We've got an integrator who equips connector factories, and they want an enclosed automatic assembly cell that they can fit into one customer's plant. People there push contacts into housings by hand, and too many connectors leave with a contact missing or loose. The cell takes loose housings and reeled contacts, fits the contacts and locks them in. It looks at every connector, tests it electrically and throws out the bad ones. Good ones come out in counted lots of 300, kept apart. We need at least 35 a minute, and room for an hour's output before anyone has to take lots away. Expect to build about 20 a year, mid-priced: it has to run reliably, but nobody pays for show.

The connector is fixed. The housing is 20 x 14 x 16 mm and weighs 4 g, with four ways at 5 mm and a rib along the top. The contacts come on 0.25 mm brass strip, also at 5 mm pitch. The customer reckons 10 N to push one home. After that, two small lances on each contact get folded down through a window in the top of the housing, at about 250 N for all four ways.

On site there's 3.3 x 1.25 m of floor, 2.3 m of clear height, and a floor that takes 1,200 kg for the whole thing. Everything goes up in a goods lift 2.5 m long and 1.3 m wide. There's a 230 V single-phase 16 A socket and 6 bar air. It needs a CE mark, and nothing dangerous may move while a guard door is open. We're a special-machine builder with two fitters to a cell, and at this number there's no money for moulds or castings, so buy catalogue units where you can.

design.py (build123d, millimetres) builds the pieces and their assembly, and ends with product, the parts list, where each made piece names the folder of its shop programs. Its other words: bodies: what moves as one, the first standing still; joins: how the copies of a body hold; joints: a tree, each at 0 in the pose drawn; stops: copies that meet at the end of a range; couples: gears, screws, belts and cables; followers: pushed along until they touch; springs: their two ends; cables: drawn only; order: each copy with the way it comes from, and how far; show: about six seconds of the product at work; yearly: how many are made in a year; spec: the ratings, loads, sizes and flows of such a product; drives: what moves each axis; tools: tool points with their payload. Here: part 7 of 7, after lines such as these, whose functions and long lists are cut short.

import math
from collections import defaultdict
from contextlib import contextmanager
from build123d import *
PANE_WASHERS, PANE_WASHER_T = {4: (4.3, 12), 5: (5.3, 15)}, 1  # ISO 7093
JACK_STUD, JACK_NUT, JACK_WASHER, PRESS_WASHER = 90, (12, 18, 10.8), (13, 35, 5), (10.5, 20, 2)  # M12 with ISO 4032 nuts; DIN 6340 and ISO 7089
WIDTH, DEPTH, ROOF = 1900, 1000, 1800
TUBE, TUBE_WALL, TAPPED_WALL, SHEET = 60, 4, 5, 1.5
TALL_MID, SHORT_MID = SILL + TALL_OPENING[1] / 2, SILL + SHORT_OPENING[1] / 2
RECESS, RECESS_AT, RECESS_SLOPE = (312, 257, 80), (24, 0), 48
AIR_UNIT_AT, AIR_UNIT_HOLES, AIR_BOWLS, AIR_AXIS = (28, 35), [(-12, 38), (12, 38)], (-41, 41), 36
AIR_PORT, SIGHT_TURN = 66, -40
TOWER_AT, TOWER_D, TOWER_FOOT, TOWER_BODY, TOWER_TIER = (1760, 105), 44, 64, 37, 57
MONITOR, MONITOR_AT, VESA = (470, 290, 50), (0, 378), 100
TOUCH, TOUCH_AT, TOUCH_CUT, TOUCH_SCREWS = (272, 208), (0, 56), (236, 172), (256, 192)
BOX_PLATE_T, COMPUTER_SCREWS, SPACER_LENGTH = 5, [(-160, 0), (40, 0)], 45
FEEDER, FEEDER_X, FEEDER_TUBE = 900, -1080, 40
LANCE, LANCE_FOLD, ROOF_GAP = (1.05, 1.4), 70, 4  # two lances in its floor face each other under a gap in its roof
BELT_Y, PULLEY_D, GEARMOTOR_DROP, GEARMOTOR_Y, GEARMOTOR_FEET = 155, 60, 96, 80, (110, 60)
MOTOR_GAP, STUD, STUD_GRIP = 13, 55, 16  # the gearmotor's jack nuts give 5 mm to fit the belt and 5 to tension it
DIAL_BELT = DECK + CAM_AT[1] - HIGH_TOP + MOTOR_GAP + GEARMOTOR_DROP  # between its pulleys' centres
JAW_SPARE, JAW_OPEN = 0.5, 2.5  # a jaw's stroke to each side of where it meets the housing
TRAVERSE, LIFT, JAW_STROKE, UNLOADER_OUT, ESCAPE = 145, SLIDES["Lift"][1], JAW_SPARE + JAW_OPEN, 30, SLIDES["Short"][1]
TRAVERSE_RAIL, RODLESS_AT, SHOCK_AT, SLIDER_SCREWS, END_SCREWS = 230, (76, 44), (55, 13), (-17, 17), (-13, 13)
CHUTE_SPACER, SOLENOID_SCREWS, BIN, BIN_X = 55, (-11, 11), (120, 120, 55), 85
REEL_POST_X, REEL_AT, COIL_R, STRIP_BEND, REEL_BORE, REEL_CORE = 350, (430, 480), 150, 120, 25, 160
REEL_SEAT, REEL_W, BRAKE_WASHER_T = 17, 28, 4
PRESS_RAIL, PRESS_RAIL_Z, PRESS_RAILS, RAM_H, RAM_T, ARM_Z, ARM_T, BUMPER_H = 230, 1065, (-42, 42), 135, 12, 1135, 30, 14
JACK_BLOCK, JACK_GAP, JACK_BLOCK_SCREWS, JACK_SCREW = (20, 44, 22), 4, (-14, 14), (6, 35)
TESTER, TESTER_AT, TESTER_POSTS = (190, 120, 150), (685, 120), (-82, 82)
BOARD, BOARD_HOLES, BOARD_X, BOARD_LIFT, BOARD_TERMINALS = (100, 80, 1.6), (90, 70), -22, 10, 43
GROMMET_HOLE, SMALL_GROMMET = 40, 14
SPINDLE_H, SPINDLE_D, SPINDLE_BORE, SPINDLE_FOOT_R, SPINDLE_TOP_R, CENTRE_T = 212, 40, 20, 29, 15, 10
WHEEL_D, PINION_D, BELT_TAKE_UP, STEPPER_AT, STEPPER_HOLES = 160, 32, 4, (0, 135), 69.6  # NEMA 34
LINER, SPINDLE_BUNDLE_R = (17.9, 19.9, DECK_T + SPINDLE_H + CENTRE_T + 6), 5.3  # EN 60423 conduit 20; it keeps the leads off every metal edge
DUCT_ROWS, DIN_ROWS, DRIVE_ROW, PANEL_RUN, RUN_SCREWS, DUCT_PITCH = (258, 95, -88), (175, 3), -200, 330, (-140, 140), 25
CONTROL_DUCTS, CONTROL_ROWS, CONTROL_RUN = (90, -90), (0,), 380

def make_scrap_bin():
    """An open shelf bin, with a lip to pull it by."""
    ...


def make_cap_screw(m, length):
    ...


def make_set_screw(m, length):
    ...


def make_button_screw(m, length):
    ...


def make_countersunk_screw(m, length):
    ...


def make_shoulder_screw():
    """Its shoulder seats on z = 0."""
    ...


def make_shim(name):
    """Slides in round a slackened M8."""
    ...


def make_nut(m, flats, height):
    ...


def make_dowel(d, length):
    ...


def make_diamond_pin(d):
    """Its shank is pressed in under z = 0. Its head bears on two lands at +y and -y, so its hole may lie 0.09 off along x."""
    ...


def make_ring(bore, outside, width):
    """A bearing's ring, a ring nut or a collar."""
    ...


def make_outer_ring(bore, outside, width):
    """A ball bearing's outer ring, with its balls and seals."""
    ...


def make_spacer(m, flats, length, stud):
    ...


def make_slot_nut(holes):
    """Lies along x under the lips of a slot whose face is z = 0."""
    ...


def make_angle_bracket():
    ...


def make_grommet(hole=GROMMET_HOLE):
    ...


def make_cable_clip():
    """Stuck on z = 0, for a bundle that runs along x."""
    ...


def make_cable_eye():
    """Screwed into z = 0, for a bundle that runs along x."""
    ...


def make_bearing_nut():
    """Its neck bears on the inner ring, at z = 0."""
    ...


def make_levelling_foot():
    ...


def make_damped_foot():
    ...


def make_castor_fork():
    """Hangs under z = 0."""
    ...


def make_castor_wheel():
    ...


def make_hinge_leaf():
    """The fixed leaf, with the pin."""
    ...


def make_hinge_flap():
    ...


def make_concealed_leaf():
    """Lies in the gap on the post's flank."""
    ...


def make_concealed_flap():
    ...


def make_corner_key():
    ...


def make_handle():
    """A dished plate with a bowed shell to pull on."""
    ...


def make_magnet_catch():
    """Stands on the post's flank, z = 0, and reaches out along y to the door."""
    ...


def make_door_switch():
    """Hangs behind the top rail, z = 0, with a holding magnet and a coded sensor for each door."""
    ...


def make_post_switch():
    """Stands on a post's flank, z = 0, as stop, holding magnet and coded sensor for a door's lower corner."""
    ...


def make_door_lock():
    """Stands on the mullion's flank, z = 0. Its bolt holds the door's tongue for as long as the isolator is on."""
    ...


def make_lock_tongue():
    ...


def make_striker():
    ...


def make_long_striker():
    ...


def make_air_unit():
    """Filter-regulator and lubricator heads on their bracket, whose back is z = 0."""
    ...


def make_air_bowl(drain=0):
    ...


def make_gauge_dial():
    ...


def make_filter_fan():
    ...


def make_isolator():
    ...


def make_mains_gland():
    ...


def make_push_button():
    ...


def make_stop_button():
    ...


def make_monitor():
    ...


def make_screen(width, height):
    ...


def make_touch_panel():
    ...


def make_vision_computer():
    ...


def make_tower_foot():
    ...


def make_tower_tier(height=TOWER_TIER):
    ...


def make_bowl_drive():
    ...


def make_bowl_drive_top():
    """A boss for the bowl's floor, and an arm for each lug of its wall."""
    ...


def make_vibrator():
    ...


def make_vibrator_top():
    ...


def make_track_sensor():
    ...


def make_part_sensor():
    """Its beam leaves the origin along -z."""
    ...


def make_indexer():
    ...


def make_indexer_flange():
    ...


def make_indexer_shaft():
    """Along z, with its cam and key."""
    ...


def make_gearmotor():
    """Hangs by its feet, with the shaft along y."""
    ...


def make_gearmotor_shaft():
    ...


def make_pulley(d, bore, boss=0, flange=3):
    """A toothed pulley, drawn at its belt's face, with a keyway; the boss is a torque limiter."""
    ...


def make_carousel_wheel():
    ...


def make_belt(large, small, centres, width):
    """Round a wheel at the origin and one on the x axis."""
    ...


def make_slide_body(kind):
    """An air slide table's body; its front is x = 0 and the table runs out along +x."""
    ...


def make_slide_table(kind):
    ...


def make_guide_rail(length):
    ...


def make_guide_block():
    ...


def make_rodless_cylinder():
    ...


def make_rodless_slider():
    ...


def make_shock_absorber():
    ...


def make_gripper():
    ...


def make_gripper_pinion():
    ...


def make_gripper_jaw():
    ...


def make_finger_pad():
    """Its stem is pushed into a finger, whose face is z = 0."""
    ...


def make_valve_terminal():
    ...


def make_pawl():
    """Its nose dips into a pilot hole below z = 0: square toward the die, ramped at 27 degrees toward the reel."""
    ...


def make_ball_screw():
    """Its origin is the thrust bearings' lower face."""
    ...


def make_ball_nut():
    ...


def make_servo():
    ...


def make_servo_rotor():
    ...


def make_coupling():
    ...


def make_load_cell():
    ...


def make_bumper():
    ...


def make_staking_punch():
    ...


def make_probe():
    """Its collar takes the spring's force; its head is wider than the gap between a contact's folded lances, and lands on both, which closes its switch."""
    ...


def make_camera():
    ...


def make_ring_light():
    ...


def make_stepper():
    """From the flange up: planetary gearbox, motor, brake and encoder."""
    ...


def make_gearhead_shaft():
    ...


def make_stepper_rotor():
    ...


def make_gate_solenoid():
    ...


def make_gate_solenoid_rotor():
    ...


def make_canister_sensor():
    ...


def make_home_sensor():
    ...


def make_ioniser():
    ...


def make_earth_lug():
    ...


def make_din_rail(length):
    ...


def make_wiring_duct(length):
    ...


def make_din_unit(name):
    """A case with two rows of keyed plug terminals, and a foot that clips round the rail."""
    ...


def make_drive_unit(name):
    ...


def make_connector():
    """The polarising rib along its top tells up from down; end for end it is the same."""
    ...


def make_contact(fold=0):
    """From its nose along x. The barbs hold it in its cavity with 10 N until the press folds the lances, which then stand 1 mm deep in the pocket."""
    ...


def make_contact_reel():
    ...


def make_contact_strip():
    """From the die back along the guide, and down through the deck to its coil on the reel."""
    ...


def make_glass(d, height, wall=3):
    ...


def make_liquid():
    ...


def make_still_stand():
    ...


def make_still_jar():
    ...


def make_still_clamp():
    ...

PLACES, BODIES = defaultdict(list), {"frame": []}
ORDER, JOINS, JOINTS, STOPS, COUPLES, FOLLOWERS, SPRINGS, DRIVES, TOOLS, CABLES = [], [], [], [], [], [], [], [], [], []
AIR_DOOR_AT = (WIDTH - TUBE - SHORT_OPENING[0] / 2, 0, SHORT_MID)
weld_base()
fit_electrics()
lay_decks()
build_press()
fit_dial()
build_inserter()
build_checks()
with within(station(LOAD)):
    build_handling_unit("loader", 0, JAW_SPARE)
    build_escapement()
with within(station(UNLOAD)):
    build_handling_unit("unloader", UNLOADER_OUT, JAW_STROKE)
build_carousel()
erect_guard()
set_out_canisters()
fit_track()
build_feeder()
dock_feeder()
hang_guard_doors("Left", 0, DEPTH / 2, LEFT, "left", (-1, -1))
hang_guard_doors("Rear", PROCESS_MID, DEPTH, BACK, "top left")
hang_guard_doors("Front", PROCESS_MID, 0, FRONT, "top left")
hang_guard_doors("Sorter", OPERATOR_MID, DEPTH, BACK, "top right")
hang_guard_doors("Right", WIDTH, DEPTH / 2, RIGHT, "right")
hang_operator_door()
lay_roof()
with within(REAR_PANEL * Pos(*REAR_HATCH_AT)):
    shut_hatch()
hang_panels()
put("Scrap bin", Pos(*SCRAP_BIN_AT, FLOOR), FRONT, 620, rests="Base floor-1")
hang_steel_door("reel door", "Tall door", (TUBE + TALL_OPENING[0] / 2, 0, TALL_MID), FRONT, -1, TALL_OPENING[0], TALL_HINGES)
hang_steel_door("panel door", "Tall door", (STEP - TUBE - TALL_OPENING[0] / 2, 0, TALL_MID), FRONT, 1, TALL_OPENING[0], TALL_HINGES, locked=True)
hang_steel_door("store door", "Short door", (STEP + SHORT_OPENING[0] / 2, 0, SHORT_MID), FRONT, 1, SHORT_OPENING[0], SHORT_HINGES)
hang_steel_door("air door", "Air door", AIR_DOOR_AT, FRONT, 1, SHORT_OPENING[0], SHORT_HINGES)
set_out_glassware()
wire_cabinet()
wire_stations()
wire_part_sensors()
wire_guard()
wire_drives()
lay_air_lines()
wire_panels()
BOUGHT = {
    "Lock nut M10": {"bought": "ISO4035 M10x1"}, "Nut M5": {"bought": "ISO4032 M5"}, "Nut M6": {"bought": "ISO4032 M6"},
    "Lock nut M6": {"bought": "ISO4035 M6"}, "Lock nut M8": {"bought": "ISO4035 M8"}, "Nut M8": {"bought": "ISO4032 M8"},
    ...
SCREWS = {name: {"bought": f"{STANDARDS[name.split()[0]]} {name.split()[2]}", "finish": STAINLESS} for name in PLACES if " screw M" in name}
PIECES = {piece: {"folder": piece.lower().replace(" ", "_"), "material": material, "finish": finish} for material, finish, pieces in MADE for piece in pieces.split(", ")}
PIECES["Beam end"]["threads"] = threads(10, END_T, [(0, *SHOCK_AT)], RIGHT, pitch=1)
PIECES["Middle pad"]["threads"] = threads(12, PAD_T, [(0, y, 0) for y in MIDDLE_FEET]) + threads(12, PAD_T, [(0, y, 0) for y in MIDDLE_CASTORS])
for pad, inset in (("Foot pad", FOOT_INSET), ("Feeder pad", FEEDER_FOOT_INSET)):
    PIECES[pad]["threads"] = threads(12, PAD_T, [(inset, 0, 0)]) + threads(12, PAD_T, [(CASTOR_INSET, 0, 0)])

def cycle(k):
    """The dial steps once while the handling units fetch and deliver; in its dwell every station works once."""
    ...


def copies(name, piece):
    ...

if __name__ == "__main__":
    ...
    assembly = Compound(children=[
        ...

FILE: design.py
        *copies("Nut M8", make_nut(8, 13, 6.8)),  # Nut M8
        *copies("Motor stud", make_dowel(8, STUD)),  # Motor stud
        *copies("Jack stud", make_dowel(12, JACK_STUD)),  # Jack stud
        *copies("Jack screw", make_set_screw(*JACK_SCREW)),  # Jack screw
        *copies("Jack washer", make_ring(*JACK_WASHER)),  # Jack washer
        *copies("Nut M12", make_nut(*JACK_NUT)),  # Nut M12
        *copies("Washer M10", make_ring(*PRESS_WASHER)),  # Washer M10
        *copies("Shoulder screw", make_shoulder_screw()),  # Shoulder screw
        *copies("Dowel 4x16", make_dowel(4, 16)),  # Dowel 4x16
        *copies("Dowel 4x30", make_dowel(4, 30)),  # Dowel 4x30
        *copies("Dowel 6x20", make_dowel(6, 20)),  # Dowel 6x20
        *copies("Dowel 6x32", make_dowel(6, 32)),  # Dowel 6x32
        *copies("Dowel 6x60", make_dowel(6, 60)),  # Dowel 6x60
        *copies("Diamond pin 4", make_diamond_pin(4)),  # Diamond pin 4
        *copies("Diamond pin 6", make_diamond_pin(6)),  # Diamond pin 6
        *copies("Diamond pin 8", make_diamond_pin(8)),  # Diamond pin 8
        *copies("Slot nut", make_slot_nut(1)),  # Slot nut
        *copies("Double slot nut", make_slot_nut(2)),  # Double slot nut
        *copies("Angle bracket", make_angle_bracket()),  # Angle bracket
        *copies("Weld nut M5", make_nut(5, 10, 5)),  # Weld nut M5
        *copies("Earth boss", make_ring(4, 16, 8)),  # Earth boss
        *copies("Ring nut M22", make_ring(22, 28, 6)),  # Ring nut M22
        *copies("Bearing nut", make_bearing_nut()),  # Bearing nut
        *copies("Cable clip", make_cable_clip()),  # Cable clip
        *copies("Cable eye", make_cable_eye()),  # Cable eye
        *copies("Grommet", make_grommet()),  # Grommet
        *copies("Small grommet", make_grommet(SMALL_GROMMET)),  # Small grommet
        *copies("Spindle liner", make_ring(*LINER)),  # Spindle liner
        *copies("Board spacer", make_spacer(3, 5.5, BOARD_LIFT, 6)),  # Board spacer
        *copies("Tester spacer", make_spacer(5, 10, TESTER[2] - SHEET, 6)),  # Tester spacer
        *copies("Box spacer", make_spacer(5, 10, SPACER_LENGTH, BOX_PLATE_T - 0.5)),  # Box spacer
        *copies("Chute spacer", make_spacer(5, 10, CHUTE_SPACER, 8)),  # Chute spacer
        *copies("Levelling foot", make_levelling_foot()),  # Levelling foot
        *copies("Damped foot", make_damped_foot()),  # Damped foot
        *copies("Castor fork", make_castor_fork()),  # Castor fork
        *copies("Castor wheel", make_castor_wheel()),  # Castor wheel
        *copies("Hinge leaf", make_hinge_leaf()),  # Hinge leaf
        *copies("Hinge flap", make_hinge_flap()),  # Hinge flap
        *copies("Concealed leaf", make_concealed_leaf()),  # Concealed leaf
        *copies("Concealed flap", make_concealed_flap()),  # Concealed flap
        *copies("Corner key", make_corner_key()),  # Corner key
        *copies("Handle", make_handle()),  # Handle
        *copies("Magnet catch", make_magnet_catch()),  # Magnet catch
        *copies("Push latch", make_magnet_catch()),  # Push latch
        *copies("Door switch", make_door_switch()),  # Door switch
        *copies("Post switch", make_post_switch()),  # Post switch
        *copies("Door lock", make_door_lock()),  # Door lock
        *copies("Lock tongue", make_lock_tongue()),  # Lock tongue
        *copies("Striker", make_striker()),  # Striker
        *copies("Long striker", make_long_striker()),  # Long striker
        *copies("Air unit", make_air_unit()),  # Air unit
        *copies("Filter bowl", make_air_bowl(drain=8)),  # Filter bowl
        *copies("Oiler bowl", make_air_bowl()),  # Oiler bowl
        *copies("Regulator ring", make_ring(26, 36, 10)),  # Regulator ring
        *copies("Oiler ring", make_ring(14, 24, 10)),  # Oiler ring
        *copies("Gauge dial", make_gauge_dial()),  # Gauge dial
        *copies("Filter fan", make_filter_fan()),  # Filter fan
        *copies("Isolator", make_isolator()),  # Isolator
        *copies("Mains gland", make_mains_gland()),  # Mains gland
        *copies("Reset button", make_push_button()),  # Reset button
        *copies("Start button", make_push_button()),  # Start button
        *copies("Halt button", make_push_button()),  # Halt button
        *copies("Stop button", make_stop_button()),  # Stop button
        *copies("Monitor", make_monitor()),  # Monitor
        *copies("Monitor screen", make_screen(MONITOR[0] - 32, MONITOR[1] - 32)),  # Monitor screen
        *copies("Touch panel", make_touch_panel()),  # Touch panel
        *copies("Touch screen", make_screen(TOUCH[0] - 6, TOUCH[1] - 6)),  # Touch screen
        *copies("Vision computer", make_vision_computer()),  # Vision computer
        *copies("Tower foot", make_tower_foot()),  # Tower foot
        *copies("Tower body", make_tower_tier(TOWER_BODY)),  # Tower body
        *copies("Green tier", make_tower_tier()),  # Green tier
        *copies("Amber tier", make_tower_tier()),  # Amber tier
        *copies("Red tier", make_tower_tier()),  # Red tier
        *copies("Bowl drive", make_bowl_drive()),  # Bowl drive
        *copies("Bowl drive top", make_bowl_drive_top()),  # Bowl drive top
        *copies("Vibrator", make_vibrator()),  # Vibrator
        *copies("Vibrator top", make_vibrator_top()),  # Vibrator top
        *copies("Track sensor", make_track_sensor()),  # Track sensor
        *copies("Part sensor", make_part_sensor()),  # Part sensor
        *copies("Indexer", make_indexer()),  # Indexer
        *copies("Indexer flange", make_indexer_flange()),  # Indexer flange
        *copies("Indexer shaft", make_indexer_shaft()),  # Indexer shaft
        *copies("Gearmotor", make_gearmotor()),  # Gearmotor
        *copies("Gearmotor shaft", make_gearmotor_shaft()),  # Gearmotor shaft
        *copies("Limiter pulley", make_pulley(PULLEY_D, 20, boss=18)),  # Limiter pulley
        *copies("Motor pulley", make_pulley(PULLEY_D, 20)),  # Motor pulley
        *copies("Stepper pulley", make_pulley(PINION_D, 14, flange=0)),  # Stepper pulley
        *copies("Carousel wheel", make_carousel_wheel()),  # Carousel wheel
        *copies("Dial belt", make_belt(PULLEY_D, PULLEY_D, DIAL_BELT, 12)),  # Dial belt
        *copies("Carousel belt", make_belt(WHEEL_D, PINION_D, STEPPER_AT[1], 15)),  # Carousel belt
        *copies("Short slide", make_slide_body("Short")),  # Short slide
        *copies("Short slide table", make_slide_table("Short")),  # Short slide table
        *copies("Feed slide", make_slide_body("Feed")),  # Feed slide
        *copies("Feed slide table", make_slide_table("Feed")),  # Feed slide table
        *copies("Lift slide", make_slide_body("Lift")),  # Lift slide
        *copies("Lift slide table", make_slide_table("Lift")),  # Lift slide table
        *copies("Insert slide", make_slide_body("Insert")),  # Insert slide
        *copies("Insert slide table", make_slide_table("Insert")),  # Insert slide table
        *copies("Shear slide", make_slide_body("Shear")),  # Shear slide
        *copies("Shear slide table", make_slide_table("Shear")),  # Shear slide table
        *copies("Traverse rail", make_guide_rail(TRAVERSE_RAIL)),  # Traverse rail
        *copies("Press rail", make_guide_rail(PRESS_RAIL)),  # Press rail
        *copies("Guide block", make_guide_block()),  # Guide block
        *copies("Rodless cylinder", make_rodless_cylinder()),  # Rodless cylinder
        *copies("Rodless slider", make_rodless_slider()),  # Rodless slider
        *copies("Shock absorber", make_shock_absorber()),  # Shock absorber
        *copies("Gripper", make_gripper()),  # Gripper
        *copies("Gripper pinion", make_gripper_pinion()),  # Gripper pinion
        *copies("Gripper rear jaw", make_gripper_jaw()),  # Gripper rear jaw
        *copies("Gripper front jaw", make_gripper_jaw()),  # Gripper front jaw
        *copies("Finger pad", make_finger_pad()),  # Finger pad
        *copies("Valve terminal", make_valve_terminal()),  # Valve terminal
        *copies("Pawl", make_pawl()),  # Pawl
        *copies("Ball screw", make_ball_screw()),  # Ball screw
        *copies("Ball nut", make_ball_nut()),  # Ball nut
        *copies("Thrust inner ring", make_ring(12, 17.1, 8)),  # Thrust inner ring
        *copies("Thrust outer ring", make_outer_ring(17.2, 28, 8)),  # Thrust outer ring
        *copies("Crown inner ring", make_ring(10, 15.1, 8)),  # Crown inner ring
        *copies("Crown outer ring", make_outer_ring(15.2, 26, 8)),  # Crown outer ring
        *copies("Hub inner ring", make_ring(SPINDLE_D, 49, 15)),  # Hub inner ring
        *copies("Hub outer ring", make_outer_ring(49.1, 68, 15)),  # Hub outer ring
        *copies("Servo", make_servo()),  # Servo
        *copies("Servo rotor", make_servo_rotor()),  # Servo rotor
        *copies("Coupling", make_coupling()),  # Coupling
        *copies("Load cell", make_load_cell()),  # Load cell
        *copies("Bumper", make_bumper()),  # Bumper
        *copies("Staking punch", make_staking_punch()),  # Staking punch
        *copies("Probe", make_probe()),  # Probe
        *copies("Camera", make_camera()),  # Camera
        *copies("Ring light", make_ring_light()),  # Ring light
        *copies("Stepper", make_stepper()),  # Stepper
        *copies("Stepper rotor", make_stepper_rotor()),  # Stepper rotor
        *copies("Gearhead shaft", make_gearhead_shaft()),  # Gearhead shaft
        *copies("Gate solenoid", make_gate_solenoid()),  # Gate solenoid
        *copies("Gate solenoid rotor", make_gate_solenoid_rotor()),  # Gate solenoid rotor
        *copies("Canister sensor", make_canister_sensor()),  # Canister sensor
        *copies("Home sensor", make_home_sensor()),  # Home sensor
        *copies("Ioniser", make_ioniser()),  # Ioniser
        *copies("Bed shim", make_shim("Bed shim")),  # Bed shim
        *copies("Track shim", make_shim("Track shim")),  # Track shim
        *copies("Scrap bin", make_scrap_bin()),  # Scrap bin
        *copies("Thick washer", make_ring(5.3, 15, 2)),  # Thick washer
        *copies("Pane washer M4", make_ring(*PANE_WASHERS[4], PANE_WASHER_T)),  # Pane washer M4
        *copies("Pane washer M5", make_ring(*PANE_WASHERS[5], PANE_WASHER_T)),  # Pane washer M5
        *copies("Brake washer", make_ring(REEL_BORE + 0.4, 44, BRAKE_WASHER_T)),  # Brake washer
        *copies("Reel collar", make_ring(REEL_BORE, 45, 12)),  # Reel collar
        *copies("Earth lug", make_earth_lug()),  # Earth lug
        *copies("Serrated washer", make_ring(4.3, 8, 1)),  # Serrated washer
        *copies("DIN rail", make_din_rail(PANEL_RUN)),  # DIN rail
        *copies("Control rail", make_din_rail(CONTROL_RUN)),  # Control rail
        *copies("Wiring duct", make_wiring_duct(PANEL_RUN)),  # Wiring duct
        *copies("Control duct", make_wiring_duct(CONTROL_RUN)),  # Control duct
        *copies("Terminal strip", make_din_unit("Terminal strip")),  # Terminal strip
        *copies("Breakers", make_din_unit("Breakers")),  # Breakers
        *copies("Mains filter", make_din_unit("Mains filter")),  # Mains filter
        *copies("Contactor", make_din_unit("Contactor")),  # Contactor
        *copies("Power supply", make_din_unit("Power supply")),  # Power supply
        *copies("Safety relay", make_din_unit("Safety relay")),  # Safety relay
        *copies("PLC", make_din_unit("PLC")),  # PLC
        *copies("IO module", make_din_unit("IO module")),  # IO module
        *copies("Network switch", make_din_unit("Network switch")),  # Network switch
        *copies("Bridge module", make_din_unit("Bridge module")),  # Bridge module
        *copies("Fuse terminals", make_din_unit("Fuse terminals")),  # Fuse terminals
        *copies("Feeder controller", make_drive_unit("Feeder controller")),  # Feeder controller
        *copies("Inverter", make_drive_unit("Inverter")),  # Inverter
        *copies("Servo drive", make_drive_unit("Servo drive")),  # Servo drive
        *copies("Stepper supply", make_din_unit("Stepper supply")),  # Stepper supply
        *copies("Stepper driver", make_din_unit("Stepper driver")),  # Stepper driver
        *copies("Connector", make_connector()),  # Connector
        *copies("Master housing", make_connector()),  # Master housing
        *copies("Master contact", make_contact(LANCE_FOLD)),  # Master contact
        *copies("Contact reel", make_contact_reel()),  # Contact reel
        *copies("Contact strip", make_contact_strip()),  # Contact strip
        *copies("Still stand", make_still_stand()),  # Still stand
        *copies("Still jar", make_still_jar()),  # Still jar
        *copies("Still clamp", make_still_clamp()),  # Still clamp
        *copies("Tall beaker", make_glass(105, 250)),  # Tall beaker
        *copies("Liquid", make_liquid()),  # Liquid
        *copies("Glass cylinder", make_glass(62, 245)),  # Glass cylinder
        *copies("Steel dish", make_glass(155, 58)),  # Steel dish
        *copies("Small beaker", make_glass(100, 112)),  # Small beaker
        *copies("Vial", make_glass(30, 108)),  # Vial
        *copies("Button screw M4x6", make_button_screw(4, 6)),  # Button screw M4x6
        *copies("Button screw M4x8", make_button_screw(4, 8)),  # Button screw M4x8
        *copies("Button screw M4x10", make_button_screw(4, 10)),  # Button screw M4x10
        *copies("Button screw M4x16", make_button_screw(4, 16)),  # Button screw M4x16
        *copies("Button screw M4x20", make_button_screw(4, 20)),  # Button screw M4x20
        *copies("Button screw M5x8", make_button_screw(5, 8)),  # Button screw M5x8
        *copies("Button screw M5x10", make_button_screw(5, 10)),  # Button screw M5x10
        *copies("Button screw M5x16", make_button_screw(5, 16)),  # Button screw M5x16
        *copies("Button screw M5x20", make_button_screw(5, 20)),  # Button screw M5x20
        *copies("Button screw M8x20", make_button_screw(8, 20)),  # Button screw M8x20
        *copies("Cap screw M3x8", make_cap_screw(3, 8)),  # Cap screw M3x8
        *copies("Cap screw M3x12", make_cap_screw(3, 12)),  # Cap screw M3x12
        *copies("Cap screw M4x10", make_cap_screw(4, 10)),  # Cap screw M4x10
        *copies("Cap screw M4x12", make_cap_screw(4, 12)),  # Cap screw M4x12
        *copies("Cap screw M4x16", make_cap_screw(4, 16)),  # Cap screw M4x16
        *copies("Cap screw M4x20", make_cap_screw(4, 20)),  # Cap screw M4x20
        *copies("Cap screw M4x25", make_cap_screw(4, 25)),  # Cap screw M4x25
        *copies("Cap screw M4x30", make_cap_screw(4, 30)),  # Cap screw M4x30
        *copies("Cap screw M4x35", make_cap_screw(4, 35)),  # Cap screw M4x35
        *copies("Cap screw M4x40", make_cap_screw(4, 40)),  # Cap screw M4x40
        *copies("Cap screw M5x12", make_cap_screw(5, 12)),  # Cap screw M5x12
        *copies("Cap screw M5x16", make_cap_screw(5, 16)),  # Cap screw M5x16
        *copies("Cap screw M5x20", make_cap_screw(5, 20)),  # Cap screw M5x20
        *copies("Cap screw M5x25", make_cap_screw(5, 25)),  # Cap screw M5x25
        *copies("Cap screw M5x30", make_cap_screw(5, 30)),  # Cap screw M5x30
        *copies("Cap screw M5x35", make_cap_screw(5, 35)),  # Cap screw M5x35
        *copies("Cap screw M5x60", make_cap_screw(5, 60)),  # Cap screw M5x60
        *copies("Cap screw M5x80", make_cap_screw(5, 80)),  # Cap screw M5x80
        *copies("Cap screw M6x16", make_cap_screw(6, 16)),  # Cap screw M6x16
        *copies("Cap screw M6x25", make_cap_screw(6, 25)),  # Cap screw M6x25
        *copies("Cap screw M6x30", make_cap_screw(6, 30)),  # Cap screw M6x30
        *copies("Cap screw M6x35", make_cap_screw(6, 35)),  # Cap screw M6x35
        *copies("Cap screw M6x45", make_cap_screw(6, 45)),  # Cap screw M6x45
        *copies("Cap screw M8x10", make_cap_screw(8, 10)),  # Cap screw M8x10
        *copies("Cap screw M8x20", make_cap_screw(8, 20)),  # Cap screw M8x20
        *copies("Cap screw M8x30", make_cap_screw(8, 30)),  # Cap screw M8x30
        *copies("Cap screw M8x40", make_cap_screw(8, 40)),  # Cap screw M8x40
        *copies("Cap screw M8x50", make_cap_screw(8, 50)),  # Cap screw M8x50
        *copies("Cap screw M10x25", make_cap_screw(10, 25)),  # Cap screw M10x25
        *copies("Cap screw M10x35", make_cap_screw(10, 35)),  # Cap screw M10x35
        *copies("Cap screw M10x45", make_cap_screw(10, 45)),  # Cap screw M10x45
        *copies("Cap screw M16x35", make_cap_screw(16, 35)),  # Cap screw M16x35
        *copies("Countersunk screw M4x10", make_countersunk_screw(4, 10)),  # Countersunk screw M4x10
        *copies("Countersunk screw M5x10", make_countersunk_screw(5, 10)),  # Countersunk screw M5x10
        *copies("Countersunk screw M5x20", make_countersunk_screw(5, 20)),  # Countersunk screw M5x20
    ])

product = {
    "name": "Enclosed connector assembly cell",
    "yearly": 20,
    "pieces": {**PIECES, **BOUGHT, **SCREWS},
    "bodies": BODIES,
    "joins": JOINS,
    "joints": JOINTS,
    "stops": STOPS,
    "couples": COUPLES,
    "followers": FOLLOWERS,
    "springs": SPRINGS,
    "drives": DRIVES,
    "tools": TOOLS,
    # Rails:
    #   230 V 16 A: mains gland, isolator, terminal strip, residual current breaker, mains filter. All of it lies in one walled bay, whose door is bolted while the isolator is on.
    #   Earth, 2.5 mm2: a lug each on panel, frame, both decks and the carousel's centre table, and a strap to each tall door; 6 mm2 to the feeder table. The other doors carry 24 V at most.
    #   230 V 10 A for the drives, which draw 8 A: from its own breaker through two contactors in series, which the safety relay drops and reads back.
    #   48 V 5 A, isolated and earthed: the stepper's own supply, behind the contactors. No mains enters the low bay or the spindle.
    #   24 V 10 A: from the 4 A breaker and the power supply, for the control panel's PLC, modules and switch, and for sensors, brakes, screens, lamps and fans (7 A in all).
    #   24 V 1 A, switched by the safety relay: the valves' solenoids.
    #   Air at 0.5 MPa: filter-regulator with monitored dump valve and soft start, then 8 mm line to the loader's, unloader's and inserter's valve terminals.
    # Loads, each with its driver or input and its cable:
    #   dial motor, 1.9 A, with brake: inverter 2.5 A, 4 x 0.75 + 2 x 0.34 mm2 (7 mm); its dwell switch: unloader's terminal (3 mm)
    #   press servo, 2.8 A and 8.4 A peak, with brake: servo drive, 4 x 0.75 + 2 x 0.34 mm2 (7 mm); its absolute encoder: 3 pairs (5 mm)
    #   carousel stepper, 4 A: stepper driver 48 V 5 A, 4 x 0.75 mm2 (6.5 mm); its encoder and brake (5 mm); both through the spindle's liner
    #   bowl, 2.2 A, and track, 0.3 A: a feeder controller each, 3 x 0.75 mm2 (7 and 6 mm); track sensor: loader's terminal (3 mm)
    #   eleven air axes: a valve each, two 4 mm tubes, two switches to the same terminal (3 mm); terminals: PLC's bus (5 mm) and switched 24 V (4 mm)
    #   four laser sensors (3 mm): housing in the shuttle, loader's terminal; housing seated and strip's end, inserter's; nest empty, unloader's. A miss holds the next step
    #   load cell: bridge module (4 mm); ring light and gate solenoid, 0.4 A: module 1 (4 mm); test board: module 2 (4 mm); four switch probes: test board, two leads each (1 mm)
    #   tower light, and start and halt buttons: module 3 (5 mm); canister sensor, home sensor and ioniser: module 4 (4 mm), through the spindle
    #   vision computer, and through it monitor and touch panel (4 mm), 2.6 A: fuse terminals, 2 x 1 mm2 (6 mm); two fans: fuse terminals (4 mm)
    #   vision computer's data, and the camera with its 3 W: network switch (5 mm)
    #   stop and reset buttons (5 mm), eight door switches in series (4 mm) and dump valve (5 mm): safety relay
    #   safety relay's state: module 2 (3 mm), so that after a reset only the start button starts a cycle
    #   panel door's lock: the terminal strip's 1 A fuse (5 mm)
    "cables": CABLES,
    "order": ORDER,
    "show": [{"move": {"loader jaw": JAW_OPEN}, "seconds": 0.1}, {"move": {"loader lift": -LIFT, "unloader lift": -LIFT}, "seconds": 0.3}, *cycle(0), *cycle(1)],
    "spec": {"grams": 1000000, "size": [WIDTH - FEEDER_X, None, 2075], "volts": 230, "watts": 2000,
             "flows": [{"of": "air", "bar": 5, "bore": 6, **{end: [AIR_DOOR_AT[0] + AIR_UNIT_AT[0] + x, RECESS[2] - AIR_AXIS + 8, SHORT_MID + AIR_UNIT_AT[1]] for end, x in (("in", -AIR_PORT), ("out", AIR_PORT))}}]},
}
